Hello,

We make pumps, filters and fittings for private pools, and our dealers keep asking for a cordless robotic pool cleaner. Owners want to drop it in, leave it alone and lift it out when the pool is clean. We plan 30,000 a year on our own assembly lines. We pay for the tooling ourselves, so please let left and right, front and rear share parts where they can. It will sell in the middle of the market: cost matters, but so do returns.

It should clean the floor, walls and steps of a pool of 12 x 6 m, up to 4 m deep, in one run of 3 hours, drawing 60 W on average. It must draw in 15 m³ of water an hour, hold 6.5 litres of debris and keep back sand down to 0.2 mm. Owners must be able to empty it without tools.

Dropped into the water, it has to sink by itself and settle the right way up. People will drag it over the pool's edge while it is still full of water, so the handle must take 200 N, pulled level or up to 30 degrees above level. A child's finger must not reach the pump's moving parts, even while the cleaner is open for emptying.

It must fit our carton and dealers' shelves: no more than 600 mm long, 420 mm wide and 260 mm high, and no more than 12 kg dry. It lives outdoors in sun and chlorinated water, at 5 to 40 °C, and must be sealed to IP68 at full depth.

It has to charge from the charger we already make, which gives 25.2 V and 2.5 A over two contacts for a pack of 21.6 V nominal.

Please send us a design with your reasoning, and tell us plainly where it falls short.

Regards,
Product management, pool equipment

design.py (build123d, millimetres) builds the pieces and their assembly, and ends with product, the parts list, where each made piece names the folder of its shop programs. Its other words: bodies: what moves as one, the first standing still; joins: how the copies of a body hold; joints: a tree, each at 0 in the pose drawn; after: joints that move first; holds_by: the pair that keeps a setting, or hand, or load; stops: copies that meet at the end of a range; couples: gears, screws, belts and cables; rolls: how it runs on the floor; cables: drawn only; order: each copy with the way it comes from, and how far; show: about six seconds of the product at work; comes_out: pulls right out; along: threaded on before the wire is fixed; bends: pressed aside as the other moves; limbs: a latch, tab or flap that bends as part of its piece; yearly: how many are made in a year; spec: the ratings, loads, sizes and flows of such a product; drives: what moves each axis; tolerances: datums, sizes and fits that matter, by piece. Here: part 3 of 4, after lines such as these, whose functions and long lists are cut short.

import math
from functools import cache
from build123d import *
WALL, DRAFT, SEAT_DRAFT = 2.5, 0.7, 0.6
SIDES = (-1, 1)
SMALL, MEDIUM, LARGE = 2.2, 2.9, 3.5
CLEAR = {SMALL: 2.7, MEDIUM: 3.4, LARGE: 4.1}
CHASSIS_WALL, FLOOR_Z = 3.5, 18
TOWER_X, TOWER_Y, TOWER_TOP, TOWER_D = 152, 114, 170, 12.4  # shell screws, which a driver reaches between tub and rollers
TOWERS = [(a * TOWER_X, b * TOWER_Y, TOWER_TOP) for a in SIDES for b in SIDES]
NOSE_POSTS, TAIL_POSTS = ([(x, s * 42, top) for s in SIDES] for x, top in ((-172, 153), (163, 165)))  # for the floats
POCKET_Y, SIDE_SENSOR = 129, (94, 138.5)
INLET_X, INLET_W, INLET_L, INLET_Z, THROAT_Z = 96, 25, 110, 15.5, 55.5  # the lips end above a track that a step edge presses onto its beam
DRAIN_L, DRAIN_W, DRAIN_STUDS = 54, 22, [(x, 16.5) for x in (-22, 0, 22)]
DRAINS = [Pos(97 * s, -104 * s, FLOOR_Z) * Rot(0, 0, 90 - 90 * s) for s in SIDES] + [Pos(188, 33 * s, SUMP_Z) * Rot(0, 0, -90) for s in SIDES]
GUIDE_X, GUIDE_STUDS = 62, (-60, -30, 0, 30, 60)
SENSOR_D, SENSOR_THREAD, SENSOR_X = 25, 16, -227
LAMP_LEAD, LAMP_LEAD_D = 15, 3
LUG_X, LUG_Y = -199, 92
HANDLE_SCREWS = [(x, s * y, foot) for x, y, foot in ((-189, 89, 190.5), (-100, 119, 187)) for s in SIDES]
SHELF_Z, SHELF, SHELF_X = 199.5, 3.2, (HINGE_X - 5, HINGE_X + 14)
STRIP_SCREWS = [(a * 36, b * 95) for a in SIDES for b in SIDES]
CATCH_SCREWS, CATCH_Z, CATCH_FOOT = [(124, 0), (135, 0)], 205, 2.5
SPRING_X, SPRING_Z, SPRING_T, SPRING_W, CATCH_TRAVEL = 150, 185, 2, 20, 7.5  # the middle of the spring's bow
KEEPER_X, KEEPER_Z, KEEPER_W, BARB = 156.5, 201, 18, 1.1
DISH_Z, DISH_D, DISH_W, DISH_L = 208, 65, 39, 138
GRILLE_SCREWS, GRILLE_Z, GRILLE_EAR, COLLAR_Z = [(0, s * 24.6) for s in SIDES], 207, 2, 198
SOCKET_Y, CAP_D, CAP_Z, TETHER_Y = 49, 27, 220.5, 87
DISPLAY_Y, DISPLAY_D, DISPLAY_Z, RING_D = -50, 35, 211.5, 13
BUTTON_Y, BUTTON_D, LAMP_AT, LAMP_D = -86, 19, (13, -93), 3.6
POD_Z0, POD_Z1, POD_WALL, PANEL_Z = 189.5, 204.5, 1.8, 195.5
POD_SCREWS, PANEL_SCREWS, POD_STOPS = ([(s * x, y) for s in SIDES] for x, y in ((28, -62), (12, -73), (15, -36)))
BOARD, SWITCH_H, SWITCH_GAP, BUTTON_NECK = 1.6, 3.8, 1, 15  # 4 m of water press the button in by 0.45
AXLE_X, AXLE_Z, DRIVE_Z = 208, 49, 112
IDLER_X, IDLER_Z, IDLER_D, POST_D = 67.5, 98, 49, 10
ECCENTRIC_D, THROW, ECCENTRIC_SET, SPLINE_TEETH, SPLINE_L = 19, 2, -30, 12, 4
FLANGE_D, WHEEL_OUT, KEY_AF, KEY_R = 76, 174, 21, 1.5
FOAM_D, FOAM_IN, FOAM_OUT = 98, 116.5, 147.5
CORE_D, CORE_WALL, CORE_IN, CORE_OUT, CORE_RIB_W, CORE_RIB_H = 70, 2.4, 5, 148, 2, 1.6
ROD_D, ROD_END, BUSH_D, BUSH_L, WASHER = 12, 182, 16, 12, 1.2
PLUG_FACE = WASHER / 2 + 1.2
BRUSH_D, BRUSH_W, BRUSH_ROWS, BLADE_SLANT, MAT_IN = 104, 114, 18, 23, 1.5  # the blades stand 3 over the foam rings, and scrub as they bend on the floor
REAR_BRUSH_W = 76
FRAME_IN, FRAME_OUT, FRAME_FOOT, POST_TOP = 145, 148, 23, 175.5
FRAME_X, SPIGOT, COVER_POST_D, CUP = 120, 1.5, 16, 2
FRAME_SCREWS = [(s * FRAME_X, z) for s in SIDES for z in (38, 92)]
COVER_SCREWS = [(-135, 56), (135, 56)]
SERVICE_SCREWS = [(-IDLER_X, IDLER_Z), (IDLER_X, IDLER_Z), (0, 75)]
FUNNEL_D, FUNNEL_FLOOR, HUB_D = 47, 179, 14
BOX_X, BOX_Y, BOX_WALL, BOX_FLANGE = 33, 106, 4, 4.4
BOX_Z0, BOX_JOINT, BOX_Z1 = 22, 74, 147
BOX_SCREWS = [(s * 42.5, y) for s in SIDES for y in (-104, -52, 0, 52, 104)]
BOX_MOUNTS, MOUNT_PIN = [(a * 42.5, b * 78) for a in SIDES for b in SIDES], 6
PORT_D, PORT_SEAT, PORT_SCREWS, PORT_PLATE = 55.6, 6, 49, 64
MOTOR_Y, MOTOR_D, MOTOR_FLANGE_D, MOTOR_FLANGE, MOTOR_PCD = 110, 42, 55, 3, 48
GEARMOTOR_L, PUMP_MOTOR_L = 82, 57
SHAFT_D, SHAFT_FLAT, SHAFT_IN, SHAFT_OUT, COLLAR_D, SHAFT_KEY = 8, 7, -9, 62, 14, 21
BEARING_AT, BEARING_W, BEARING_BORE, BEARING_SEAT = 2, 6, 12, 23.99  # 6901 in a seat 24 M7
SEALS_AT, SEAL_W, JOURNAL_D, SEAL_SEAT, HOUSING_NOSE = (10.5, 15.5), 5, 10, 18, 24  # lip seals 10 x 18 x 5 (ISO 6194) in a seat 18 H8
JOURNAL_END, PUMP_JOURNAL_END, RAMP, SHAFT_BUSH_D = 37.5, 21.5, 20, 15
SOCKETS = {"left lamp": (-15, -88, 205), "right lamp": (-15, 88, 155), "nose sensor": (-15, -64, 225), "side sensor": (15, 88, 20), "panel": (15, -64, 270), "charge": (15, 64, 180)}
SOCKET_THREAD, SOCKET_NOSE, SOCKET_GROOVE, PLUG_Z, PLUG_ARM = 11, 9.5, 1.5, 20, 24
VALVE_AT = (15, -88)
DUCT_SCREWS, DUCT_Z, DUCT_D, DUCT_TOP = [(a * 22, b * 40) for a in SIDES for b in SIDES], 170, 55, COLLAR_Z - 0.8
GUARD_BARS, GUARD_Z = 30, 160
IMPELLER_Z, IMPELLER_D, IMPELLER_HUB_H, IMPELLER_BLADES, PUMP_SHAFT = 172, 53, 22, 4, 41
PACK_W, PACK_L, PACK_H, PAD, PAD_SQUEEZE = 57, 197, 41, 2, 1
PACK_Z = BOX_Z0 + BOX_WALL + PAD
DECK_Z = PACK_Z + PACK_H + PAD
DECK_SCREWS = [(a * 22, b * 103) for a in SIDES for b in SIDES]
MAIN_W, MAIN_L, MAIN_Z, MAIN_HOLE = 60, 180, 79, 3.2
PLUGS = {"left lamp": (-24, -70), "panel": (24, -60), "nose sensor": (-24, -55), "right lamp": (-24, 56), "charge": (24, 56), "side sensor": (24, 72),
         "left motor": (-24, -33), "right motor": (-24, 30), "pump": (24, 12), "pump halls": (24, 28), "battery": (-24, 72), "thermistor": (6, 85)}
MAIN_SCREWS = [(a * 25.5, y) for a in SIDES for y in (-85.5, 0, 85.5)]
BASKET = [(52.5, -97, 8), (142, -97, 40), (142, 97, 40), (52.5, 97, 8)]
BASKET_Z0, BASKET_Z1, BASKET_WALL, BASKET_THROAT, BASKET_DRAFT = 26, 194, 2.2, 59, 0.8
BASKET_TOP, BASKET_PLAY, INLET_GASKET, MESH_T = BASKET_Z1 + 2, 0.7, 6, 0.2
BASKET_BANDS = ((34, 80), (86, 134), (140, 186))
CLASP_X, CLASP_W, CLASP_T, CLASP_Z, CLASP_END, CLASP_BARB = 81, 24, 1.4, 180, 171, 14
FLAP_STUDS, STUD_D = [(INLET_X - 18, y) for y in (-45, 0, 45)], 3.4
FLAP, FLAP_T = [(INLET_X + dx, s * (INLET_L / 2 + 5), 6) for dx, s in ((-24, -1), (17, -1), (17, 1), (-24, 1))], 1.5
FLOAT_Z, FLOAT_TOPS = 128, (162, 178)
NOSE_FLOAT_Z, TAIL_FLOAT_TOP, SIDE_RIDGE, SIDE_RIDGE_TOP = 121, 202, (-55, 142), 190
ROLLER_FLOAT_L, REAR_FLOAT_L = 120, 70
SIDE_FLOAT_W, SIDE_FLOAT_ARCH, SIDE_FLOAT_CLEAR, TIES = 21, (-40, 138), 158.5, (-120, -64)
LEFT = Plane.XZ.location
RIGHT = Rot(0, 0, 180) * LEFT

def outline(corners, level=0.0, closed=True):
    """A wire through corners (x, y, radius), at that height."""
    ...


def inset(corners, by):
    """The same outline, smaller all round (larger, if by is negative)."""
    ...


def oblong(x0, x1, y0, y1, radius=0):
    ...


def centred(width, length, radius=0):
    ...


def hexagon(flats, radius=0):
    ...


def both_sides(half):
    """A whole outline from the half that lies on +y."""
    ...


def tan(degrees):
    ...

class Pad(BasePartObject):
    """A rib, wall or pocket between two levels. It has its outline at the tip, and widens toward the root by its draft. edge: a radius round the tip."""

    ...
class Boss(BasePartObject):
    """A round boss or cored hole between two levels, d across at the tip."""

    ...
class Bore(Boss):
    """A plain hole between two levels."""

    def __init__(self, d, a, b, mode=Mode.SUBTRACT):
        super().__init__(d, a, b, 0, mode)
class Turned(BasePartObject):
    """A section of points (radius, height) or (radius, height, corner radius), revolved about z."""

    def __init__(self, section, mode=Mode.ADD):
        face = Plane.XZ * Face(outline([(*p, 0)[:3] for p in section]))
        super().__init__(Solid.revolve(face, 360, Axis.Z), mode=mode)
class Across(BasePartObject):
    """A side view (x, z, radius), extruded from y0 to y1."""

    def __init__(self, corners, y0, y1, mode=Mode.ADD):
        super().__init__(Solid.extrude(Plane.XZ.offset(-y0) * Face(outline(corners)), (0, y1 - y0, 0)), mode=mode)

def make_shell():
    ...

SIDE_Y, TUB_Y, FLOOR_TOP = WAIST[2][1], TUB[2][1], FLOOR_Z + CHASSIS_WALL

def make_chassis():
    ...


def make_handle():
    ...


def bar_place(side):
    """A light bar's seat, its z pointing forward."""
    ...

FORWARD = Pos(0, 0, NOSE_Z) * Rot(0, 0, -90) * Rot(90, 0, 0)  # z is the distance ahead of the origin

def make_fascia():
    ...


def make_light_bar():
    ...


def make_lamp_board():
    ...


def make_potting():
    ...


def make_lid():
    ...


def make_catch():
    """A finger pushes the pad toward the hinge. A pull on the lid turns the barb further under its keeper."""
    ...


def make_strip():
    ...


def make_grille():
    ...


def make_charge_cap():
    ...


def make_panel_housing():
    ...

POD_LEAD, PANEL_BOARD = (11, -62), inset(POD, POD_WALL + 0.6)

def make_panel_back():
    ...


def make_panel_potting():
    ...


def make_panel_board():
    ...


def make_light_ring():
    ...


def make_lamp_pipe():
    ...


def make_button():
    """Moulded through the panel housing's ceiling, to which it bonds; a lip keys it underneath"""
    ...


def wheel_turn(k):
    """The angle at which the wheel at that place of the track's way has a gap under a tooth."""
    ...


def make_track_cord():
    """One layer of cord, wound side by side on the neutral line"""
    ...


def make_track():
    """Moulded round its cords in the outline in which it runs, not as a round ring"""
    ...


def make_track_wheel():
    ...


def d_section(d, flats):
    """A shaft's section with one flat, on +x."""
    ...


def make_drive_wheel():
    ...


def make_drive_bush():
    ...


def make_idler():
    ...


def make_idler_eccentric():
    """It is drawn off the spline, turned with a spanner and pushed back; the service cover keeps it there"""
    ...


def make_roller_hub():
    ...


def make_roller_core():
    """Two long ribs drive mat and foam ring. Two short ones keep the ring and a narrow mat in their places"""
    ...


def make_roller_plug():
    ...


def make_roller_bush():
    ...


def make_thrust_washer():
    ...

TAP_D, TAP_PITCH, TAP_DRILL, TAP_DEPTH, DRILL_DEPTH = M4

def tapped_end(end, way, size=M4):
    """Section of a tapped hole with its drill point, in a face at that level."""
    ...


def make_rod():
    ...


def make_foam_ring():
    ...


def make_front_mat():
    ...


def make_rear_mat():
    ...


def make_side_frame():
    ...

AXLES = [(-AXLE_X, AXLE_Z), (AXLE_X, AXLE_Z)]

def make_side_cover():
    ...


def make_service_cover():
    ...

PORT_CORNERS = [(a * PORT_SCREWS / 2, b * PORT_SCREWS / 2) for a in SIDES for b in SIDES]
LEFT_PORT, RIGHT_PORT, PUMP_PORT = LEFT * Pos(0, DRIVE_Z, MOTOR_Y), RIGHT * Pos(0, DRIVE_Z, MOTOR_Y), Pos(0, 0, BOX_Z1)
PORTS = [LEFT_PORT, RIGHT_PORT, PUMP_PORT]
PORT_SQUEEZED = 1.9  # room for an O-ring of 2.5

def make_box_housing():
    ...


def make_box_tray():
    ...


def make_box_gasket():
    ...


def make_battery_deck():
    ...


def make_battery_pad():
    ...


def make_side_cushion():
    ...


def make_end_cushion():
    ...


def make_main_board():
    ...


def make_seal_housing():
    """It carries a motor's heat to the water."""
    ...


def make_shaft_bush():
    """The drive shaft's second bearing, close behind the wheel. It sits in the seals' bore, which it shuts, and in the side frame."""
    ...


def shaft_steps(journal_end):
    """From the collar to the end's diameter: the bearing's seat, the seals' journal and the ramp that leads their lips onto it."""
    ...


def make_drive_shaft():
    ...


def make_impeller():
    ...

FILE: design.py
@cache
def make_pump_duct():
    r, top = DUCT_D / 2, DUCT_TOP
    with BuildPart() as duct:
        Turned([(r, top), (r + 2, top), (r + 2.7, DUCT_Z + WALL, 3), (r + 9, DUCT_Z + WALL), (r + 9, DUCT_Z), (r + 0.4, DUCT_Z, 5)])
        with Locations(*[Rot(0, 0, math.degrees(math.atan2(y, x))) for x, y in DUCT_SCREWS]):
            Pad(oblong(r + 6, math.hypot(*DUCT_SCREWS[0]) + 5, -5, 5, 3), DUCT_Z, DUCT_Z + WALL, 0)
        with PolarLocations(r + 7.2, GUARD_BARS, 180 / GUARD_BARS):  # a finger guard round the mouth
            Pad(centred(2.8, 2, 0.6), DUCT_Z, GUARD_Z)
        with Locations(*DUCT_SCREWS):
            Bore(CLEAR[LARGE] + 0.2, DUCT_Z, DUCT_Z + WALL)
    return duct.part


# Baskets, flaps and floats. The floats bring the flooded robot's weight down to about 5 N, and put its centre of buoyancy over its centre of mass, so that it sinks level.

THROAT = oblong(INLET_X - 24, INLET_X + 18, -INLET_L / 2 - 6, INLET_L / 2 + 6, 6)
CLASPS = [Pos(CLASP_X, s * BASKET[2][1]) * Rot(0, 0, 90 - 90 * s) for s in SIDES]  # y points out of the basket


def basket_at(z, by=0.0):
    return inset(BASKET, (BASKET_Z1 - z) * tan(BASKET_DRAFT) + by)


def basket_windows():
    """The windows of each wall: the way in which it faces, and its prisms."""
    walls = {}
    for way, plane, spans in (("-X", Plane.YZ.offset(BASKET[0][0] - 4), ((-86, -46), (-42, -2), (2, 42), (46, 86))), ("+X", Plane.YZ.offset(BASKET[1][0] - 8), ((-60, -22), (-18.5, 18.5), (22, 60))),
                              ("-Y", Plane.XZ.offset(BASKET[2][1] - 8), ((64, 105),)), ("+Y", Plane.XZ.offset(-BASKET[2][1] - 4), ((64, 105),))):
        top = CLASP_Z - 4 if "Y" in way else BASKET_Z1
        walls[way] = [Solid.extrude(plane * Face(outline(oblong(a, b, z0, min(z1, top), 3))), plane.z_dir * 12) for a, b in spans for z0, z1 in BASKET_BANDS]
    return walls

@cache
def make_basket():
    floor = BASKET_Z0 + BASKET_WALL
    with BuildPart() as basket:
        Pad(basket_at(BASKET_Z0), BASKET_Z1, BASKET_Z0, BASKET_DRAFT)
        Pad(inset(BASKET, -1.8), BASKET_Z1 - 2, BASKET_Z1, 0)
        with Locations(*CLASPS):  # a gap in the rim, and a barb, for each clasp of the lid
            Pad(oblong(-CLASP_W / 2 - 0.5, CLASP_W / 2 + 0.5, 0, 3), BASKET_Z1 - 3, BASKET_Z1, 0, Mode.SUBTRACT)
            with Locations(Rot(0, 0, 90)):
                Across([(-1, CLASP_Z, 0), (1.1, CLASP_Z, 0), (1.1, CLASP_Z + 0.6, 0), (-0.4, CLASP_Z + 3, 0), (-1, CLASP_Z + 3, 0)], -CLASP_BARB / 2, CLASP_BARB / 2)
        Pad(basket_at(floor, BASKET_WALL), BASKET_Z1, floor, BASKET_DRAFT, Mode.SUBTRACT)
        Pad(THROAT, BASKET_Z0, BASKET_THROAT)
        Pad(inset(THROAT, BASKET_WALL), BASKET_Z0, BASKET_THROAT - BASKET_WALL, mode=Mode.SUBTRACT)
        with Locations((INLET_X, 0)):
            Pad(centred(INLET_W, INLET_L, 4), THROAT_Z, BASKET_THROAT, 0, Mode.SUBTRACT)
        with Locations(*FLAP_STUDS):
            Bore(STUD_D, BASKET_THROAT - BASKET_WALL, BASKET_THROAT)
        add([*sum(basket_windows().values(), []), make_filter_mesh()], mode=Mode.SUBTRACT)
    return basket.part


@cache
def make_filter_mesh():
    """A sleeve that is drawn over the mould's core; the basket is moulded onto it and through it."""
    low, high = BASKET_BANDS[0][0] - 5, BASKET_BANDS[-1][1] + 5
    with BuildPart() as mesh:
        Pad(basket_at(low, BASKET_WALL - MESH_T), high, low, BASKET_DRAFT)
        Pad(basket_at(low, BASKET_WALL), high, low, BASKET_DRAFT, Mode.SUBTRACT)
    return mesh.part


GASKET_OUT, GASKET_IN = inset(THROAT, -4.6), inset(THROAT, 1.5)


@cache
def make_inlet_gasket():
    """Soft EPDM sponge round the chassis' spout; the lid squeezes it by a quarter, with 8 N."""
    with BuildPart() as gasket:
        Pad(GASKET_OUT, 0, INLET_GASKET, 0)
        Pad(GASKET_IN, 0, INLET_GASKET, 0, Mode.SUBTRACT)
    return gasket.part


def clasp_eye(reach=3):
    with BuildPart() as eye:
        Across(oblong(-CLASP_BARB / 2 - 0.5, CLASP_BARB / 2 + 0.5, CLASP_Z - 0.15, CLASP_Z + 3.5, 0.4), 0, reach)
    return eye.part


def clasp_side(out=0.0):
    """The inner face of a clasp, or a line so far outside it. Its end flares for a finger."""
    return [(0.3 + out, BASKET_Z1, 0), (0.45 + out, CLASP_Z - 3.5, 0), (1.8 + out, CLASP_END, 0)]


@cache
def make_basket_lid():
    top, grip = BASKET_TOP, 11
    with BuildPart() as clasp:
        with Locations(Rot(0, 0, 90)):
            Across(clasp_side() + clasp_side(CLASP_T)[::-1], -CLASP_W / 2, CLASP_W / 2)
        Pad(oblong(-CLASP_W / 2 + 0.3, CLASP_W / 2 - 0.3, -1, 5), BASKET_Z1, CLASP_END, mode=Mode.INTERSECT)
        add(clasp_eye(), mode=Mode.SUBTRACT)
    with BuildPart() as lid:
        Pad(inset(BASKET, -1.8), BASKET_Z1, top, 0)
        Pad(basket_at(BASKET_Z1 - 5, BASKET_WALL + 0.15), BASKET_Z1, BASKET_Z1 - 5, BASKET_DRAFT)
        Pad(inset(BASKET, BASKET_WALL + 1.8), BASKET_Z1 - 5, BASKET_Z1, mode=Mode.SUBTRACT)
        with Locations(*CLASPS):
            add(clasp.part)
        with Locations((CLASP_X, 0)):
            Pad(centred(10, 68, 4), top, top + grip, 2)
            Pad(centred(6, 64, 2), BASKET_Z1, top + grip - 2, 2, Mode.SUBTRACT)
            with GridLocations(0, 70, 1, 3):  # air vents
                Bore(1.5, BASKET_Z1, top + grip)
    return lid.part


@cache
def make_inlet_flap():
    r = STUD_D / 2 - 0.05
    with BuildPart() as flap:
        Pad(FLAP, 0, FLAP_T, 0)
        with Locations(*FLAP_STUDS):
            Turned([(0, 0), (r, 0), (r, -BASKET_WALL), (r + 0.75, -BASKET_WALL), (r - 0.6, -BASKET_WALL - 2.4), (0, -BASKET_WALL - 2.4)])
    return flap.part


@cache
def make_drain_flap():
    with BuildPart() as flap:
        Pad(oblong(-DRAIN_L / 2 - 3, DRAIN_L / 2 + 3, -DRAIN_W / 2 - 3, DRAIN_STUDS[0][1] + 4.5, 4), -FLAP_T, 0, 0)
        with Locations(*DRAIN_STUDS):
            Turned([(0, 0), (2.05, 0), (2.05, CHASSIS_WALL), (2.8, CHASSIS_WALL), (1.4, CHASSIS_WALL + 2.2), (0, CHASSIS_WALL + 2.2)])
    return flap.part


@cache
def make_guide_strip():
    """It hangs from studs of its own, as screw heads would catch on step edges."""
    with BuildPart() as strip:
        Across([(4.5, 0, 0), (-7, 0, 1.5), (-6.2, -15.5, 0), (-5, -15.5, 0), (-4.5, -2.5, 0.8), (4.5, -2.5, 0)], -80, 80)
        with Locations(*[(0, y) for y in GUIDE_STUDS]):
            Turned([(0, 0), (2.05, 0), (2.05, CHASSIS_WALL), (2.8, CHASSIS_WALL), (1.4, CHASSIS_WALL + 2.2), (0, CHASSIS_WALL + 2.2)])
    return strip.part


def tower_hole(high, top, foot=FLOAT_Z):
    """A float's hole, a little tight on a tower of that height."""
    Boss(TOWER_D - 0.5 + 2 * (high - top) * tan(DRAFT), foot, top, mode=Mode.SUBTRACT)


@cache
def make_nose_float():
    """Closed-cell foam, pushed onto two of the chassis' posts."""
    with BuildPart() as block:
        Pad(both_sides([(-186, 66, 14), (-168, 92, 10), (-149, 92, 8)]), NOSE_FLOAT_Z, FLOAT_TOPS[0], 3, edge=5)
        with Locations(*[at[:2] for at in NOSE_POSTS]):
            tower_hole(NOSE_POSTS[0][2], FLOAT_TOPS[0], NOSE_FLOAT_Z)
    return block.part


@cache
def make_tail_float():
    """Held as the nose float is. It rises under the shell's shoulder, with a notch for the lid's catch."""
    with BuildPart() as block:
        Pad(both_sides([(203, 66, 14), (172, 95, 10), (151, 95, 8)]), FLOAT_Z, TAIL_FLOAT_TOP, 3, edge=5)
        Across([(165, TAIL_FLOAT_TOP + 5, 0), (217, 165, 0), (217, TAIL_FLOAT_TOP + 5, 0)], -100, 100, Mode.SUBTRACT)
        Pad(oblong(KEEPER_X - 20, KEEPER_X + 5, -SPRING_W / 2 - 4, SPRING_W / 2 + 4, 4), TAIL_FLOAT_TOP + 1, FLOAT_TOPS[1] - 1, 3, Mode.SUBTRACT, edge=3)
        with Locations(*[at[:2] for at in TAIL_POSTS]):
            tower_hole(TAIL_POSTS[0][2], TAIL_FLOAT_TOP)
    return block.part


def float_arch():
    """Where a side float clears the box, the pocket and the sensor."""
    with BuildPart() as arch:
        Pad(oblong(*SIDE_FLOAT_ARCH, -SIDE_FLOAT_W, SIDE_FLOAT_W), FLOAT_Z - 1, SIDE_FLOAT_CLEAR, 4)
    return arch.part


@cache
def make_side_float():
    r, top = SIDE_FLOAT_W / 2, FLOAT_TOPS[1]
    with BuildPart() as block:
        Pad(centred(2 * (TOWER_X + r), SIDE_FLOAT_W, r - 0.5), FLOAT_Z, top, 2)
        fillet(block.edges().group_by(Axis.Z)[-1], 3)
        Pad(oblong(*SIDE_RIDGE, 1 - r, r - 1, r - 1.5), top - 3, SIDE_RIDGE_TOP, 2, edge=r - 2.5)
        add(float_arch(), mode=Mode.SUBTRACT)
        with GridLocations(2 * TOWER_X, 0, 2, 1):
            tower_hole(TOWER_TOP, top)
    return block.part


def roller_float(length):
    """It sits in the waist at the middle of a roller's core."""
    r, bore = CORE_D / 2 - CORE_WALL, ROD_D / 2 + 2
    ends = [(CORE_IN + CORE_OUT + s * length) / 2 for s in SIDES]
    with BuildPart() as block:
        Turned([(bore, ends[0]), (r, ends[0], 2), (r, ends[1], 2), (bore, ends[1])])
    return block.part


@cache
def make_roller_float():
    return roller_float(ROLLER_FLOAT_L)


@cache
def make_rear_roller_float():
    return roller_float(REAR_FLOAT_L)


# Bought parts


def screw(d, length, head, height, point):
    with BuildPart() as part:
        Turned([(0, height), (0.33 * head, height), (head / 2, 0.58 * height), (head / 2, 0), (d / 2, 0), (d / 2, point - length), (d / 2 - point / 2, -length), (0, -length)])
        with PolarLocations(0, 2, angular_range=180):
            Pad(centred(0.3 * head, 0.12 * head), height, 0.35 * height, 8, Mode.SUBTRACT)
    return part.part


@cache
def tapping_screw(d, length):
    return screw(d, length, 1.9 * d, 0.83 * d, 0.8 * d)


@cache
def cap_screw(d, length, head, key):
    """ISO 4762"""
    with BuildPart() as part:
        Turned([(0, d), (head / 2 - 0.4, d), (head / 2, d - 0.4), (head / 2, 0), (d / 2, 0), (d / 2, 0.4 - length), (d / 2 - 0.4, -length), (0, -length)])
        Pad(hexagon(key), 0.45 * d, d, 0, Mode.SUBTRACT)
    return part.part


@cache
def make_rod_screw():
    """ISO 7380 M4 x 10, with a locking patch"""
    with BuildPart() as part:
        Turned([(0, 2.2), (1.8, 2.2), (3.3, 1.5, 2), (3.8, 0.4), (3.8, 0), (2, 0), (2, -9.6), (1.6, -10), (0, -10)])
        Pad(hexagon(2.5), 0.7, 2.2, 0, Mode.SUBTRACT)
    return part.part


def ring(bore, outside, height):
    with BuildPart() as part:
        Turned([(bore / 2, 0), (outside / 2, 0), (outside / 2, height), (bore / 2, height)])
    return part.part


def nut(d, flats, height):
    with BuildPart() as part:
        Pad(hexagon(flats), 0, height, 0)
        Bore(d, 0, height)
    return part.part


@cache
def make_lip_seal():
    """Its rubber jacket is 0.2 over the bore."""
    r, shaft = SEAL_SEAT / 2 + 0.1, JOURNAL_D / 2
    with BuildPart() as seal:
        Turned([(r - 0.4, 0), (r, 0.6), (r, SEAL_W), (r - 1.5, SEAL_W), (r - 1.5, 1.6), (shaft + 1.4, 1.6), (shaft + 1.4, 4.4), (shaft + 0.5, 4.4), (shaft - 0.1, 3.4), (shaft + 0.6, 1.2), (shaft + 0.6, 0)])
    return seal.part


@cache
def o_ring(bore, cord):
    with BuildPart() as part:
        Torus((bore + cord) / 2, cord / 2)
    return part.part


def motor_case(length):
    with BuildPart() as case:
        Turned([(0, -length), (MOTOR_D / 2, -length, 1.5), (MOTOR_D / 2, -MOTOR_FLANGE), (MOTOR_FLANGE_D / 2, -MOTOR_FLANGE), (MOTOR_FLANGE_D / 2, 0), (11.95, 0), (11.95, BEARING_AT), (0, BEARING_AT)])
        Bore(COLLAR_D + 1, -12, 0)
        Bore(20.6, 0, BEARING_AT)
        with PolarLocations(MOTOR_PCD / 2, 4):
            Bore(CLEAR[MEDIUM], -MOTOR_FLANGE, 0)
    return case.part


@cache
def make_gearmotor():
    with BuildPart() as motor:
        add(motor_case(GEARMOTOR_L))
        for seam in (-42, -72):  # gearbox, motor, Hall cap
            Turned([(MOTOR_D / 2 - 0.6, seam), (MOTOR_D / 2, seam), (MOTOR_D / 2, seam - 1), (MOTOR_D / 2 - 0.6, seam - 1)], Mode.SUBTRACT)
    return motor.part


@cache
def make_gearmotor_output():
    with BuildPart() as output:
        Bore(COLLAR_D + 0.9, -11.9, 0, Mode.ADD)
        with BuildSketch():
            add(d_section(SHAFT_D + 0.04, SHAFT_FLAT + 0.04))
        extrude(amount=SHAFT_IN - 1, mode=Mode.SUBTRACT)
        Bore(SHAFT_D + 0.04, -0.8, 0)
    return output.part


@cache
def make_pump_motor():
    """Its rear cap is open round the shaft's end, which stands on the anvil while the bearing is pressed on."""
    with BuildPart() as motor:
        add(motor_case(PUMP_MOTOR_L))
        Bore(SHAFT_D + 2, -PUMP_MOTOR_L, 0)
    return motor.part


@cache
def make_pump_shaft():
    r = SHAFT_D / 2
    with BuildPart() as shaft:
        Turned([(0, -PUMP_MOTOR_L), (r, -PUMP_MOTOR_L), (r, -11.9), (COLLAR_D / 2 + 0.45, -11.9), (COLLAR_D / 2 + 0.45, 0), *shaft_steps(PUMP_JOURNAL_END), (r, PUMP_SHAFT - 0.5), (r - 0.5, PUMP_SHAFT), (0, PUMP_SHAFT)])
        Turned(tapped_end(PUMP_SHAFT, 1), Mode.SUBTRACT)
        Pad(oblong(SHAFT_FLAT - r, r + 1, -r, r), IMPELLER_Z - BOX_Z1 - 0.5, PUMP_SHAFT, 0, Mode.SUBTRACT)
    return shaft.part


@cache
def make_battery():
    """Eighteen 18650 cells in a sleeve, with the protection board on top."""
    with BuildPart() as pack:
        with BuildSketch(Plane.XZ):
            with Locations((0, 19)):
                with GridLocations(19, 19, 3, 2):
                    Circle(9.5 - 0.01)
                Rectangle(PACK_W - 8, 38 - 8)
                Rectangle(38, 38)
            Rectangle(48, PACK_H, align=(Align.CENTER, Align.MIN))
        extrude(amount=PACK_L / 2, both=True)
    return pack.part


@cache
def make_desiccant():
    with BuildPart() as bag:
        Box(48, 18, 8)
        fillet(bag.edges(), 2.5)
    return bag.part


@cache
def make_lead_socket():
    with BuildPart() as socket:
        Pad(hexagon(19), 0, 3, 0)
        Bore(17.2, 0, SOCKET_GROOVE)
        Turned([(0, -SOCKET_THREAD), (6, -SOCKET_THREAD), (6, 3), (4, 3), (4, SOCKET_NOSE), (0, SOCKET_NOSE)])
    return socket.part


@cache
def make_relief_valve():
    with BuildPart() as valve:
        Pad(hexagon(19), 0, 3, 0)
        Bore(17.2, 0, SOCKET_GROOVE)
        Turned([(0, -SOCKET_THREAD), (6, -SOCKET_THREAD), (6, 3), (8, 3), (8, 9, 1), (0, 9)])
        Bore(8, -SOCKET_THREAD, 2)
    return valve.part


@cache
def make_lead_plug():
    with BuildPart() as plug:
        Turned([(4, 3.5), (5.2, 3.5), (5.2, 12.5), (4.7, 12.5), (4.7, PLUG_Z + 4.7, 2), (0, PLUG_Z + 4.7), (0, SOCKET_NOSE), (4, SOCKET_NOSE)])
        with Locations(Pos(0, 0, PLUG_Z) * Rot(0, 90, 0)):
            Turned([(0, 0), (4.3, 0), (4.3, PLUG_ARM - 8), (2.8, PLUG_ARM), (0, PLUG_ARM)])
    return plug.part


@cache
def make_cable_tie():
    """Round a side float and the leads that lie against it, on +x."""
    r, top = SIDE_FLOAT_W / 2 - 0.2, FLOAT_TOPS[1] - 0.2
    loop = [(-r - 1.7, FLOAT_Z + 0.2, 0.6), (r + 1.7, FLOAT_Z + 0.2, 0.6), (r + 4.7, top - 16, 2), (r + 4.7, top - 9, 2), (r, top, 3), (-r, top, 3)]
    with BuildPart() as tie:
        Across(inset(loop, -1.1), -1.8, 1.8)
        Pad(centred(5, 6), top + 0.5, top + 4.5, 0)
        Across(loop, -4, 4, Mode.SUBTRACT)
    return tie.part


@cache
def make_sensor():
    with BuildPart() as sensor:
        Turned([(0, 6), (SENSOR_D / 2, 6, 1.6), (SENSOR_D / 2, 0), (SENSOR_THREAD / 2, 0), (SENSOR_THREAD / 2, -14), (0, -14)])
    return sensor.part


@cache
def make_charge_socket():
    with BuildPart() as socket:
        Turned([(0, 3), (6.5, 3), (6.5, 9), (9, 9, 0.6), (9, 2), (11.5, 2), (11.5, 0), (6, 0), (6, -12), (0, -12)])
        with GridLocations(6, 0, 2, 1):
            Bore(2, 3, 8, Mode.ADD)
    return socket.part


# Places

# Heights count from the foam rings' underside. The robot stands on the unbent blades of its brushes, which give way under load until the rings carry it.
STAND = Pos(0, 0, (BRUSH_D - FOAM_D) / 2)
UP = Rot(180, 0, 0)  # a screw that is driven upward, or a nut that hangs under its seat
BOTH = [LEFT, RIGHT]
ENDS = [Rot(0, 0, 180), Rot(0, 0, 0)]  # front, rear
CORNERS = ["left front", "left rear", "right front", "right rear"]
HANDS = [(LEFT, -1), (LEFT, 1), (RIGHT, 1), (RIGHT, -1)]
WHEELS = [side * Pos(s * AXLE_X, AXLE_Z) * Rot(0, 0, wheel_turn(0 if s > 0 else 4)) for side, s in HANDS]
BUCKLES = 40  # the mats' buckles lean so far from the top toward the body
CORES = [side * Pos(s * AXLE_X, AXLE_Z) * Rot(0, 0, 90 + s * BUCKLES) for side, s in HANDS]
ECCENTRICS = [side * Pos(s * IDLER_X, IDLER_Z) * Rot(0, 0, 90 - s * (90 - ECCENTRIC_SET)) for side, s in HANDS]
IDLERS = [eccentric * Pos(THROW, 0) for eccentric in ECCENTRICS]
DRIVES = [side * Pos(0, DRIVE_Z) * Rot(0, 0, wheel_turn(2)) for side in BOTH]
SHAFTS = [drive * Pos(0, 0, MOTOR_Y) for drive in DRIVES] + [PUMP_PORT]
SENSORS = [FORWARD * Pos(0, 0, -SENSOR_X), LEFT * Pos(*SIDE_SENSOR, -POCKET_Y) * UP]
BARS = [bar_place(s) * Rot(0, 0, turn) for s, turn in zip(SIDES, (0, 180))]
SIDE_FLOATS = [Pos(0, s * TOWER_Y) for s in SIDES]
OUTLETS = {name: Pos(x, y, BOX_Z1) * Rot(0, 0, turn) for name, (x, y, turn) in SOCKETS.items()}
ROOF_HOLES = [*OUTLETS.values(), Pos(*VALVE_AT, BOX_Z1)]


def outlets(use):
    return [place for name, place in OUTLETS.items() if name.endswith(use)]


def tray_wall(half, along=0):
    """A place on the tray's wall that lies so far out on +x, at the middle of the cells; z points inward."""
    return Pos(half, along, BOX_JOINT) * Rot(0, DRAFT, 0) * Pos(0, 0, PACK_Z + 19 - BOX_JOINT) * Rot(0, -90, 0)


def mat_place(x, side, width):
    return RIGHT * Pos(-x, AXLE_Z, side * (width / 2 + MAT_IN)) * Rot(0, 0, 90 - math.copysign(BUCKLES, x))


if __name__ == "__main__":
    small, medium, large, long = tapping_screw(SMALL, 6.5), tapping_screw(MEDIUM, 9.5), tapping_screw(LARGE, 13), tapping_screw(LARGE, 19)
    outer_ring, inner_ring, m12_nut, m16_nut = ring(15.9, 24, BEARING_W), ring(BEARING_BORE, 15.8, BEARING_W), nut(12, 18, 6), nut(16, 24, 8)
    assembly = Compound(children=[
        STAND * make_chassis(),  # Chassis-1
        STAND * make_shell(),  # Shell-1
        STAND * make_handle(),  # Handle-1
        STAND * make_fascia(),  # Fascia-1
        *[STAND * bar * make_light_bar() for bar in BARS],  # Light bar
        *[STAND * bar * Pos(0, 0, -4.5 - BOARD) * make_lamp_board() for bar in BARS],  # Lamp board
        *[STAND * bar * make_potting() for bar in BARS],  # Lamp potting
        *[STAND * place * make_sensor() for place in SENSORS],  # Ultrasonic sensor
        *[STAND * place * Pos(0, 0, -8 - wall) * m16_nut for place, wall in zip(SENSORS, (2.2, 3.25))],  # Sensor nut
        *[STAND * FORWARD * Pos(s * LUG_Y, 0, -LUG_X - 2.5) * UP * medium for s in SIDES],  # Fascia screw
        *[STAND * Pos(x, y, top - CHASSIS_WALL) * UP * long for x, y, top in TOWERS],  # Shell screw
        *[STAND * Pos(x, y, foot - WALL) * UP * large for x, y, foot in HANDLE_SCREWS],  # Handle screw
        *[STAND * end * make_lid() for end in ENDS],  # Lid
        *[STAND * end * make_catch() for end in ENDS],  # Lid catch
        *[STAND * end * Pos(*at, CATCH_Z - CATCH_FOOT) * UP * medium for end in ENDS for at in CATCH_SCREWS],  # Catch screw
        STAND * make_strip(),  # Centre strip-1
        *[STAND * Pos(*at, SHELF_Z - SHELF) * UP * medium for at in STRIP_SCREWS],  # Strip screw
        STAND * make_grille(),  # Outlet grille-1
        *[STAND * Pos(*at, GRILLE_Z + GRILLE_EAR) * medium for at in GRILLE_SCREWS],  # Grille screw
        STAND * Pos(0, SOCKET_Y, DISH_Z) * make_charge_socket(),  # Charge socket-1
        STAND * Pos(0, SOCKET_Y, DISH_Z - WALL) * UP * m12_nut,  # Socket nut-1
        STAND * make_charge_cap(),  # Charge cap-1
        STAND * make_panel_housing(),  # Panel housing-1
        STAND * make_panel_back(),  # Panel back-1
        STAND * Pos(*POD_LEAD, POD_Z0 - POD_WALL) * make_panel_potting(),  # Panel potting-1
        STAND * Pos(0, 0, PANEL_Z) * make_panel_board(),  # Panel board-1
        *[STAND * Pos(*at, PANEL_Z) * UP * small for at in PANEL_SCREWS],  # Panel board screw
        *[STAND * Pos(*at, POD_Z0) * UP * medium for at in POD_SCREWS],  # Panel screw
        STAND * Pos(0, DISPLAY_Y, DISPLAY_Z) * make_light_ring(),  # Light ring-1
        STAND * Pos(*LAMP_AT, POD_Z1) * make_lamp_pipe(),  # Lamp pipe-1
        STAND * Pos(0, BUTTON_Y, POD_Z1) * make_button(),  # Button-1
        *[STAND * end * make_basket() for end in ENDS],  # Filter basket
        *[STAND * end * make_filter_mesh() for end in ENDS],  # Filter mesh
        *[STAND * end * make_basket_lid() for end in ENDS],  # Basket lid
        *[STAND * end * Pos(0, 0, BASKET_THROAT) * make_inlet_flap() for end in ENDS],  # Inlet flap
        *[STAND * end * Pos(0, 0, FLOOR_TOP) * make_inlet_gasket() for end in ENDS],  # Inlet gasket
        *[STAND * place * make_drain_flap() for place in DRAINS],  # Drain flap
        *[STAND * end * Pos(GUIDE_X, 0, FLOOR_Z) * make_guide_strip() for end in ENDS],  # Guide strip
        STAND * make_nose_float(),  # Nose float-1
        STAND * make_tail_float(),  # Tail float-1
        *[STAND * place * make_side_float() for place in SIDE_FLOATS],  # Side float
        *[STAND * place * Pos(at, 0) * Rot(0, 0, -90 * s) * make_cable_tie() for s, place in zip(SIDES, SIDE_FLOATS) for at in TIES],  # Cable tie
        STAND * make_box_housing(),  # Motor box-1
        STAND * make_box_tray(),  # Battery tray-1
        STAND * Pos(0, 0, BOX_JOINT) * make_box_gasket(),  # Box gasket-1
        *[STAND * Pos(*at, BOX_JOINT - BOX_FLANGE) * UP * large for at in BOX_SCREWS],  # Box screw
        *[STAND * Pos(*at, BOX_JOINT + BOX_FLANGE) * long for at in BOX_MOUNTS],  # Mounting screw
        STAND * Pos(0, 0, PACK_Z) * make_battery(),  # Battery-1
        *[STAND * Pos(0, 0, z) * make_battery_pad() for z in (PACK_Z - PAD, PACK_Z + PACK_H - PAD_SQUEEZE)],  # Battery pad
        *[STAND * end * tray_wall(BOX_X, 65 * s) * make_side_cushion() for end in ENDS for s in SIDES],  # Side cushion
        *[STAND * Rot(0, 0, 90 * s) * tray_wall(BOX_Y) * make_end_cushion() for s in SIDES],  # End cushion
        STAND * make_battery_deck(),  # Battery deck-1
        *[STAND * Pos(*at, DECK_Z + WALL) * medium for at in DECK_SCREWS],  # Deck screw
        STAND * Pos(0, 0, MAIN_Z) * make_main_board(),  # Main board-1
        *[STAND * Pos(*at, MAIN_Z + BOARD) * medium for at in MAIN_SCREWS],  # Board screw
        STAND * Pos(0, 42, BOX_Z1 - BOX_WALL - 4) * make_desiccant(),  # Desiccant bag-1
        *[STAND * place * make_lead_socket() for place in outlets("lamp")],  # Lamp lead socket
        *[STAND * place * make_lead_socket() for place in outlets("sensor")],  # Sensor lead socket
        STAND * OUTLETS["panel"] * make_lead_socket(),  # Panel lead socket-1
        STAND * OUTLETS["charge"] * make_lead_socket(),  # Charge lead socket-1
        STAND * ROOF_HOLES[-1] * make_relief_valve(),  # Relief valve-1
        *[STAND * place * Pos(0, 0, SOCKET_GROOVE / 2) * o_ring(12, 2) for place in ROOF_HOLES],  # Socket O-ring
        *[STAND * place * Pos(0, 0, -BOX_WALL) * UP * m12_nut for place in ROOF_HOLES],  # Lead socket nut
        *[STAND * place * make_lead_plug() for place in outlets("lamp")],  # Lamp lead plug
        *[STAND * place * make_lead_plug() for place in outlets("sensor")],  # Sensor lead plug
        STAND * OUTLETS["panel"] * make_lead_plug(),  # Panel lead plug-1
        STAND * OUTLETS["charge"] * make_lead_plug(),  # Charge lead plug-1
        *[STAND * port * make_seal_housing() for port in PORTS],  # Seal housing
        *[STAND * port * Pos(0, 0, PORT_SEAT - PORT_SQUEEZED / 2) * o_ring(55, 2.5) for port in PORTS],  # Port O-ring
        *[STAND * port * Pos(*at, PORT_SEAT + 3) * medium for port in PORTS for at in PORT_CORNERS],  # Port screw
        *[STAND * port * Pos(0, 0, BEARING_AT) * outer_ring for port in PORTS],  # Bearing outer ring
        *[STAND * port * Pos(0, 0, BEARING_AT) * inner_ring for port in PORTS],  # Bearing inner ring
        *[STAND * port * Pos(0, 0, z) * make_lip_seal() for port in PORTS for z in SEALS_AT],  # Shaft seal
        *[STAND * port * make_shaft_bush() for port in PORTS[:2]],  # Shaft bush
        *[STAND * port * make_gearmotor() for port in PORTS[:2]],  # Drive gearmotor
        *[STAND * shaft * make_gearmotor_output() for shaft in SHAFTS[:2]],  # Gearmotor output
        *[STAND * shaft * make_drive_shaft() for shaft in SHAFTS[:2]],  # Drive shaft
        STAND * PUMP_PORT * make_pump_motor(),  # Pump motor-1
        STAND * PUMP_PORT * make_pump_shaft(),  # Pump motor shaft-1
        *[STAND * port * Rot(0, 0, 90 * k) * Pos(MOTOR_PCD / 2, 0, -MOTOR_FLANGE) * UP * cap_screw(3, 8, 5.5, 2.5) for port in PORTS for k in range(4)],  # Motor screw
        STAND * Pos(0, 0, IMPELLER_Z) * make_impeller(),  # Impeller-1
        *[STAND * shaft * Pos(0, 0, end + 3) * cap_screw(4, 10, 7, 3) for shaft, end in zip(SHAFTS, (SHAFT_OUT, SHAFT_OUT, PUMP_SHAFT))],  # Shaft screw
        STAND * make_pump_duct(),  # Pump duct-1
        *[STAND * Pos(*at, DUCT_Z + WALL) * large for at in DUCT_SCREWS],  # Duct screw
        *[STAND * side * make_side_frame() for side in BOTH],  # Side frame
        *[STAND * side * Pos(*at, FRAME_OUT + SPIGOT) * large for side in BOTH for at in FRAME_SCREWS],  # Frame screw
        *[STAND * drive * make_drive_wheel() for drive in DRIVES],  # Drive wheel
        *[STAND * idler * make_idler() for idler in IDLERS],  # Idler
        *[STAND * place * make_idler_eccentric() for place in ECCENTRICS],  # Idler eccentric
        *[STAND * side * make_track() for side in BOTH],  # Track
        *[STAND * side * make_track_cord() for side in BOTH],  # Track cord
        *[STAND * wheel * make_track_wheel() for wheel in WHEELS],  # Track wheel
        *[STAND * wheel * make_roller_hub() for wheel in WHEELS],  # Roller hub
        *[STAND * core * make_roller_core() for core in CORES],  # Roller core
        *[STAND * wheel * make_roller_float() for wheel in WHEELS[::2]],  # Roller float
        *[STAND * wheel * make_rear_roller_float() for wheel in WHEELS[1::2]],  # Rear roller float
        *[STAND * wheel * make_roller_plug() for wheel in WHEELS],  # Roller plug
        *[STAND * wheel * place * make_roller_bush() for place in (Pos(0, 0, WHEEL_OUT - 1), Pos(0, 0, PLUG_FACE) * UP) for wheel in WHEELS],  # Roller bush
        *[STAND * core * make_foam_ring() for core in CORES],  # Foam ring
        *[STAND * mat_place(-AXLE_X, s, BRUSH_W) * make_front_mat() for s in SIDES],  # Front brush mat
        *[STAND * mat_place(AXLE_X, s, REAR_BRUSH_W) * make_rear_mat() for s in SIDES],  # Rear brush mat
        *[STAND * LEFT * Pos(*at) * make_rod() for at in AXLES],  # Roller rod
        *[STAND * LEFT * Pos(*at, z - WASHER / 2) * make_thrust_washer() for z in (0, WHEEL_OUT + 0.9, -WHEEL_OUT - 0.9) for at in AXLES],  # Thrust washer
        *[STAND * side * make_side_cover() for side in BOTH],  # Side cover
        *[STAND * side * Pos(*at, POST_TOP + WALL) * large for side in BOTH for at in COVER_SCREWS],  # Cover screw
        *[STAND * side * Pos(*at, ROD_END + WALL) * make_rod_screw() for side in BOTH for at in AXLES],  # Rod screw
        *[STAND * side * make_service_cover() for side in BOTH],  # Service cover

        *[STAND * side * Pos(0, DRIVE_Z, FUNNEL_FLOOR) * make_drive_bush() for side in BOTH],  # Drive bush
        *[STAND * side * Pos(*at, POST_TOP + WALL) * large for side in BOTH for at in SERVICE_SCREWS],  # Service screw
    ])


# The product


def copies(piece, *numbers):
    return [f"{piece}-{n}" for n in numbers]


def run(piece, first, last):
    return copies(piece, *range(first, last + 1))


def made(piece, material, finish, **more):
    return {piece: {"folder": piece.lower().replace(" ", "_"), "material": material, "finish": finish, **more}}


def bought(name, *pieces, **more):
    return {piece: {"bought": name, **more} for piece in pieces}


def thread(male, d, pitch, z0, z1):
    return [{"male": male, "d": d, "pitch": pitch, "from": [0, 0, z0], "to": [0, 0, z1]}]


def standing(point):
    return list(Vector(point) + STAND.position)


def put(names, way=None, travel=40, **more):
    return {"put": [names] if isinstance(names, str) else names, **({"from": list(way), "travel": travel} if way else {}), **more}


def group(name, *steps):
    return {"group": name, "steps": list(steps)}


ABOVE, BELOW, AHEAD, BEHIND = (0, 0, 1), (0, 0, -1), (-1, 0, 0), (1, 0, 0)
OUTWARD = [(0, -1, 0), (0, 1, 0), ABOVE]  # at the left, right and pump port
MATS = [f"{end} brush mat-{n}" for n in (1, 2) for end in ("Front", "Rear")]
ROLLER_FLOATS = [f"{piece}-{n}" for n in (1, 2) for piece in ("Roller float", "Rear roller float")]
INWARD = [(0, 1, 0), (0, -1, 0), BELOW]


def cartridge(k):
    """The bearing goes onto its shaft and then into the housing; the seals come after the motor, over the shaft's ramp, and a drive's bush last."""
    n, out, inward = k + 1, OUTWARD[k], INWARD[k]
    shaft, motor, bush = (([f"Drive shaft-{n}"], [put([f"Drive gearmotor-{n}", f"Gearmotor output-{n}"], inward)], [put(f"Shaft bush-{n}", out, 60)]) if k < 2 else (["Pump motor-1", "Pump motor shaft-1"], [], []))
    return group(f"cartridge {n}", put(f"Seal housing-{n}"), group(f"shaft {n}", put(shaft), put([f"Bearing outer ring-{n}", f"Bearing inner ring-{n}"], out, 70)), put(f"@shaft {n}", inward, 70),
                 *motor, put(run("Motor screw", 4 * n - 3, 4 * n), inward, 100), put(f"Shaft seal-{2 * n - 1}", out, 60), put(f"Shaft seal-{2 * n}", out, 60), *bush)


def half_roller(k):
    n, out, inward = k + 1, OUTWARD[k // 2], INWARD[k // 2]
    return group(f"{CORNERS[k]} roller", put(f"Roller core-{n}"), put(ROLLER_FLOATS[k], out, 140), put(f"Foam ring-{n}", out), put(f"Roller hub-{n}", out), put(f"Roller plug-{n}", inward),
                 put(f"Roller bush-{n + 4}", inward), put(MATS[k], inward, 130))


def side_frame(k):
    """The side frame and drive wheel go on; the two track wheels are laid in their track."""
    n, out, inward = k + 1, OUTWARD[k], INWARD[k]
    pair = (2 * n - 1, 2 * n)
    return [put(f"Side frame-{n}", out, 60), put(run("Frame screw", 4 * n - 3, 4 * n), out), put(f"Drive wheel-{n}", out), put(f"Shaft screw-{n}", out),
            *[group(f"wheel {w}", put(f"Track wheel-{w}"), put(f"Roller bush-{w}", out)) for w in pair],
            group(f"track {n}", put(f"Track cord-{n}"), put(f"Track-{n}", out), *[put(f"@wheel {w}", out) for w in pair])]


def tension(k):
    """Idlers and eccentrics go in through the side cover's opening and tension the track; the service cover shuts it."""
    n, out = k + 1, OUTWARD[k]
    return [put(run("Idler", 2 * n - 1, 2 * n), out, 50), put(run("Idler eccentric", 2 * n - 1, 2 * n), out, 50),
            group(f"service cover {n}", put(f"Service cover-{n}"), put(f"Drive bush-{n}", out)), put(f"@service cover {n}", out), put(run("Service screw", 3 * n - 2, 3 * n), out)]


def light_bar(k):
    n, out = k + 1, tuple(BARS[k].z_axis.direction)
    back = tuple(-v for v in out)
    return [group(f"light bar {n}", put(f"Light bar-{n}"), put(f"Lamp board-{n}", back, 20), put(f"Lamp potting-{n}", in_place="poured")), put(f"@light bar {n}", back, 20)]


def lead(d, *points, finish="black rubber"):
    return {"d": d, "finish": finish, "through": [["frame", standing(at), list(way)] for at, way in points]}


def socket_lead(name):
    """A socket's own wires, from the main board up past the motor."""
    (x, y, _), (px, py) = SOCKETS[name], PLUGS[name]
    return lead(3, ((px, py, MAIN_Z + BOARD), ABOVE), ((px, py, MAIN_Z + 10), ABOVE), ((px, y, DRIVE_Z + 5), ABOVE), ((x, y, BOX_Z1 - SOCKET_THREAD), ABOVE))


def from_plug(name):
    return (OUTLETS[name] * Pos(PLUG_ARM, 0, PLUG_Z)).position, OUTLETS[name].x_axis.direction


def tied(k, z):
    """Along the inner face of a side float, through both ties."""
    return [((SIDE_FLOATS[k] * Pos(at, -SIDES[k] * (SIDE_FLOAT_W / 2 + 2.5), z)).position, -SIDE_FLOATS[k].x_axis.direction) for at in TIES[::-1]]


def lamp_lead(k):
    s, bar = SIDES[k], BARS[k]
    way, end = bar.z_axis.direction, lambda z: (bar * Pos(LAMP_LEAD, 0, z)).position
    return lead(LAMP_LEAD_D, from_plug(f"{HALVES[k]} lamp"), *tied(k, BOX_Z1 + PLUG_Z), ((-176, s * 95, 159), (-0.75, -s * 0.45, -0.5)), (end(-12), way), (end(-4.5 - BOARD), way))


def motor_leads(axis, along, way, pins):
    """Three phase wires and the Hall sensors' cable, side by side from the motor's case down to their pins."""
    wires = ((1.6, "yellow", 5), (1.6, "green", 3), (1.6, "blue", 1), (3, "black", -2.5))
    return [lead(d, (Vector(axis) + Vector(way) * MOTOR_D / 2 + Vector(along) * step, Vector(way) + Vector(0, 0, -0.4)), ((*at, MAIN_Z + 6), BELOW), ((*at, MAIN_Z + BOARD), BELOW), finish=f"{colour} plastic")
            for (d, colour, step), at in zip(wires, pins)]


def pins(plug, *steps):
    return [(PLUGS[plug][0], PLUGS[plug][1] + step) for step in steps]


def battery_lead(s, colour):
    return lead(2.4, ((s * 2 - 14, 97, PACK_Z + PACK_H), ABOVE), ((s * 2 - 14, 97, MAIN_Z + 2), ABOVE), ((s * 1.5 - 19.5, 85, MAIN_Z + 14.5 - s), (-0.42, -0.9, 0)),
                ((*pins("battery", s * 2)[0], MAIN_Z + BOARD), BELOW), finish=f"{colour} plastic")


def service_loop(s, start, turn, end):
    """A lead's slack, laid along one side of the duct and back above itself."""
    x, low, high = s * 43.5, 160, 182
    return [((x, start, low), (0, s, 0)), ((x, turn, low), (0, s, 0)), ((x, turn + s * (high - low) / 2, (low + high) / 2), ABOVE), ((x, turn, high), (0, -s, 0)), ((x, end, high), (0, -s, 0))]


def hinge(name, at, axis, **more):
    return {"name": name, "type": "hinge", "on": "frame", "moves": name, "at": standing(at), "axis": list(axis), **more}


NAVY, GREY, BLACK, FLOAT = "#2a2c5e plastic", "#505056 plastic", "#232326 plastic", "#d8d8d0 foam"
FORWARD_TURN = (0, -1, 0)
GEARMOTOR = "brushless gear motor 42 mm, 24 V 15 W, planetary 71:1, 60 rpm, Hall sensors, hollow D output"
PUMP_MOTOR = "brushless motor 42 mm, 18 V 45 W, 3000 rpm, Hall sensors, stainless shaft"
HALVES, LIDS = ("left", "right"), ("front", "rear")
# M8 plugs of different kinds don't fit each other's sockets
LEAD_KINDS = {"Lamp": ("3-way", 2), "Sensor": ("4-way", 2), "Panel": ("8-way", 1), "Charge": ("5-way B-coded", 1)}
LEAD_SOCKETS, LEAD_PLUGS = ([copy for use, (_, count) in LEAD_KINDS.items() for copy in run(f"{use} lead {end}", 1, count)] for end in ("socket", "plug"))

product = {
    "name": "Cordless robotic pool cleaner",
    "yearly": 30000,
    "pieces": {
        **made("Chassis", "ABS", BLACK), **made("Shell", "ASA", NAVY), **made("Handle", "PBT-GF30", "#66666b plastic"), **made("Fascia", "PC-ABS", "#1f2142 plastic"),
        **made("Light bar", "PC", "#f4f4ff plastic"), **made("Lamp board", "FR4", "white plastic"), **made("Lid", "ASA", GREY), **made("Lid catch", "acetal (POM)", "#3c3c40 plastic"),
        **made("Centre strip", "ASA", GREY), **made("Outlet grille", "ASA", "#343437 plastic"), **made("Charge cap", "silicone", "#3c3c40 rubber"),
        **made("Panel housing", "PC", BLACK), **made("Panel back", "PC", BLACK), **made("Panel board", "FR4", "green plastic"), **made("Light ring", "PC", "#6fd67a plastic"),
        **made("Lamp pipe", "PC", "white plastic"), **made("Button", "TPE", "#4a4a80 rubber"),
        **made("Filter basket", "PP", "#78787c plastic"), **made("Basket lid", "PP", "#3c3c40 plastic"), **made("Inlet flap", "silicone", "grey rubber"), **made("Inlet gasket", "foam", "black foam"),
        **made("Drain flap", "rubber EPDM", "black rubber"), **made("Guide strip", "rubber EPDM", "black rubber"),
        # closed-cell polyethylene foam
        **made("Nose float", "foam", FLOAT), **made("Tail float", "foam", FLOAT), **made("Side float", "foam", FLOAT), **made("Roller float", "foam", FLOAT), **made("Rear roller float", "foam", FLOAT),
        **made("Motor box", "PBT-GF30", "#38383c plastic"), **made("Battery tray", "PBT-GF30", "#38383c plastic"), **made("Box gasket", "silicone", "#c85a28 rubber"),
        **made("Battery deck", "ABS V0", "#b0b0b0 plastic"), **made("Battery pad", "foam", "black foam"), **made("Main board", "FR4", "green plastic"),
        **made("Side cushion", "foam", "black foam"), **made("End cushion", "foam", "black foam"), **made("Shaft bush", "acetal (POM)", BLACK),
        **made("Seal housing", "aluminium A380", "#707074 paint"), **made("Drive shaft", "stainless steel 316", "stainless steel", threads=thread(False, TAP_D, TAP_PITCH, SHAFT_OUT, SHAFT_OUT - TAP_DEPTH)),
        **made("Impeller", "PA6-GF30", "#a4d62c plastic"), **made("Pump duct", "ABS", BLACK),
        **made("Side frame", "ABS", BLACK), **made("Side cover", "ASA", "#2c2c2f plastic"), **made("Service cover", "ASA", "#2c2c2f plastic"), **made("Drive bush", "PA6", "#c4c4cc plastic"),
        **made("Drive wheel", "acetal (POM)", NAVY), **made("Idler", "acetal (POM)", "white plastic"), **made("Idler eccentric", "ABS", BLACK), **made("Track", "TPU", "black rubber"), **made("Track wheel", "acetal (POM)", NAVY),
        **made("Roller hub", "ABS", NAVY), **made("Roller core", "ABS", BLACK), **made("Roller plug", "ABS", BLACK), **made("Roller bush", "acetal (POM)", "white plastic"),
        **made("Thrust washer", "acetal (POM)", BLACK), **made("Roller rod", "stainless steel 316", "stainless steel"),
        **made("Foam ring", "foam", "#a9a9b1 foam"),  # open-cell PVA sponge
        **made("Front brush mat", "rubber EPDM", "black rubber"), **made("Rear brush mat", "rubber EPDM", "black rubber"),
        **bought(GEARMOTOR, "Drive gearmotor", finish="steel", grams=640), **bought(GEARMOTOR, "Gearmotor output", finish="stainless steel", grams=8),
        **bought(PUMP_MOTOR, "Pump motor", finish="aluminium", grams=440),
        **bought(PUMP_MOTOR, "Pump motor shaft", finish="stainless steel", grams=26, threads=thread(False, TAP_D, TAP_PITCH, PUMP_SHAFT, PUMP_SHAFT - TAP_DEPTH)),
        **bought("lithium-ion battery pack 6S3P 18650, 21.6 V 9.3 Ah (25.2 V full), with protection board and thermistor", "Battery", finish="#2860b4 plastic", grams=1000),
        **bought("underwater ultrasonic distance sensor 3.3 V, UART, potted IP68, M16", "Ultrasonic sensor", finish="#a4d62c plastic", material="ABS", grams=22, threads=thread(True, SENSOR_THREAD, 1.5, 0, -14)),
        **bought("charge socket, 2 contacts, 30 V 5 A, IP68, M12", "Charge socket", finish="black plastic", material="PA6", grams=9, threads=thread(True, 12, 1.5, 0, -12)),
        **bought("polyester filter mesh 180 um, welded sleeve", "Filter mesh", finish="#dcdcdc fabric", material="fabric", grams=8),
        **bought("polyester belt cord 0.6 mm, 28 turns", "Track cord", finish="#dcdcdc fabric", material="fabric", grams=9),
        **bought("polyurethane potting resin", "Lamp potting", finish="black plastic", grams=2), **bought("polyurethane potting resin", "Panel potting", finish="black plastic", grams=0.1),
        **bought("silica gel desiccant bag 5 g", "Desiccant bag", finish="#d2b48c paper", grams=5),
        **bought("radial shaft lip seal 10x18x5 FKM", "Shaft seal", finish="#5a3828 rubber", material="rubber FKM", grams=2),
        **bought("ORING 55x2.5", "Port O-ring", material="rubber EPDM"), **bought("ORING 12x2", "Socket O-ring", material="rubber EPDM"), **bought("BEARING 6901", "Bearing outer ring", "Bearing inner ring"),
        **{f"{use} lead socket": {"bought": f"M8 panel socket {ways} with flying leads, keyed, IP68, mounting thread M12", "finish": "black plastic", "material": "PA6", "grams": 6,
                                  "threads": thread(True, 12, 1.5, 0, -SOCKET_THREAD) + thread(True, 8, 1, 3, SOCKET_NOSE)} for use, (ways, _) in LEAD_KINDS.items()},
        **{f"{use} lead plug": {"bought": f"M8 angled plug {ways} with coupling nut, keyed, IP68, wired onto its lead", "finish": "black plastic", "material": "PA6", "grams": 6,
                                "threads": thread(False, 8, 1, 3.5, SOCKET_NOSE)} for use, (ways, _) in LEAD_KINDS.items()},
        **bought("pressure relief valve for battery housings, opens outward at 0.3 bar, IP68, M12", "Relief valve", finish="black plastic", material="PA6", grams=5, threads=thread(True, 12, 1.5, 0, -SOCKET_THREAD)),
        **bought("cable tie 3.6 x 200", "Cable tie", finish="black plastic", material="PA6", grams=1),
        **bought("ISO4035 M12x1.5", "Lead socket nut", "Socket nut", material="PA6", finish="black plastic"), **bought("ISO4035 M16x1.5", "Sensor nut", material="PA6", finish="black plastic"),
        **{piece: {"bought": f"{head} screw M4x10 with nylon locking patch", "material": "stainless steel 316", "finish": finish, "threads": thread(True, TAP_D, TAP_PITCH, 0, -10)}
           for piece, head, finish in (("Rod screw", "socket button", "blackened steel"), ("Shaft screw", "socket cap", "stainless steel"))},
        **{piece: {"bought": name, "material": "stainless steel 316", "finish": "stainless steel"} for name, pieces in (
            ("TAPPING 2.2x6.5", ["Panel board screw"]), ("TAPPING 3.5x19", ["Mounting screw", "Shell screw"]), ("ISO4762 M3x8", ["Motor screw"]),
            ("TAPPING 2.9x9.5", [f"{use} screw" for use in ("Fascia", "Catch", "Strip", "Grille", "Panel", "Deck", "Board", "Port")]),
            ("TAPPING 3.5x13", [f"{use} screw" for use in ("Handle", "Box", "Duct", "Frame", "Cover", "Service")])) for piece in pieces},
    },
    "bodies": {
        "frame": ["Chassis-1"],
        **{f"{half} drive": [f"{piece}-{n}" for piece in ("Gearmotor output", "Drive shaft", "Bearing inner ring", "Drive wheel", "Shaft screw")] for n, half in enumerate(HALVES, 1)},
        "impeller": ["Pump motor shaft-1", "Bearing inner ring-3", "Impeller-1", "Shaft screw-3"],
        **{f"{corner} wheel": [*[f"{piece}-{k + 1}" for piece in ("Track wheel", "Roller hub", "Roller core", "Roller plug", "Roller bush", "Foam ring")], f"Roller bush-{k + 5}", ROLLER_FLOATS[k], MATS[k]] for k, corner in enumerate(CORNERS)},
        **{f"{corner} idler": [f"Idler-{n}"] for n, corner in enumerate(CORNERS, 1)},
        **{f"{end} lid": [f"Lid-{n}", f"Lid catch-{n}", *run("Catch screw", 2 * n - 1, 2 * n)] for n, end in enumerate(LIDS, 1)},
        **{f"{end} basket": [f"{piece}-{n}" for piece in ("Filter basket", "Filter mesh", "Basket lid", "Inlet flap")] for n, end in enumerate(LIDS, 1)},
    },
    "joins": [
        # Foam rings, mats, floats and cap grip by their own stretch; cushions, pads and inlet gaskets are self-adhesive
        *[[f"{a}-{n}", f"{b}-{n}", how] for a, b, how, count in (
            ("Lamp board", "Lamp potting", "glue", 2), ("Lamp potting", "Light bar", "glue", 2), ("Lamp board", "Light bar", "glue", 2), ("Filter mesh", "Filter basket", "overmould", 2), ("Basket lid", "Filter basket", "snap", 2),
            ("Track cord", "Track", "overmould", 2), ("Shaft bush", "Seal housing", "press", 2),
            ("Inlet flap", "Filter basket", "snap", 2), ("Bearing outer ring", "Seal housing", "press", 3), ("Drive bush", "Service cover", "snap", 2), ("Service cover", "Side cover", "snap", 2),
            ("Roller hub", "Roller core", "glue", 4), ("Roller plug", "Roller core", "glue", 4), ("Roller bush", "Track wheel", "press", 4), ("Foam ring", "Roller core", "press", 4),
            ("Bearing inner ring", "Drive shaft", "press", 2)) for n in range(1, count + 1)],
        *[[part, f"Roller core-{n}", "press"] for parts in (MATS, ROLLER_FLOATS) for n, part in enumerate(parts, 1)],
        ["Bearing inner ring-3", "Pump motor shaft-1", "press"],
        *[[f"Roller bush-{n + 4}", f"Roller plug-{n}", "press"] for n in range(1, 5)],
        *[[f"Shaft seal-{k + 1}", f"Seal housing-{k // 2 + 1}", "press"] for k in range(6)],
        *[[bar, "Fascia-1", "weld"] for bar in run("Light bar", 1, 2)],
        *[[part, "Panel housing-1", "weld"] for part in ("Panel back-1", "Light ring-1", "Lamp pipe-1")],
        *[[part, "Chassis-1", "press"] for part in ("Nose float-1", "Tail float-1", *run("Side float", 1, 2))],
        *[[flap, "Chassis-1", "snap"] for flap in run("Drain flap", 1, 4) + run("Guide strip", 1, 2)], *[[gasket, "Chassis-1", "glue"] for gasket in run("Inlet gasket", 1, 2)],
        *[[pad, "Battery tray-1", "glue"] for pad in run("Side cushion", 1, 4) + run("End cushion", 1, 2)], ["Button-1", "Panel housing-1", "overmould"],
        ["Charge cap-1", "Charge socket-1", "press"], ["Charge cap-1", "Centre strip-1", "snap"], ["Desiccant bag-1", "Motor box-1", "glue"],
        *[[f"Cable tie-{k + 1}", f"Side float-{k // 2 + 1}", "tie"] for k in range(4)],
        ["Panel potting-1", "Panel back-1", "glue"], ["Battery pad-1", "Battery tray-1", "glue"], ["Battery pad-2", "Battery deck-1", "glue"],
    ],
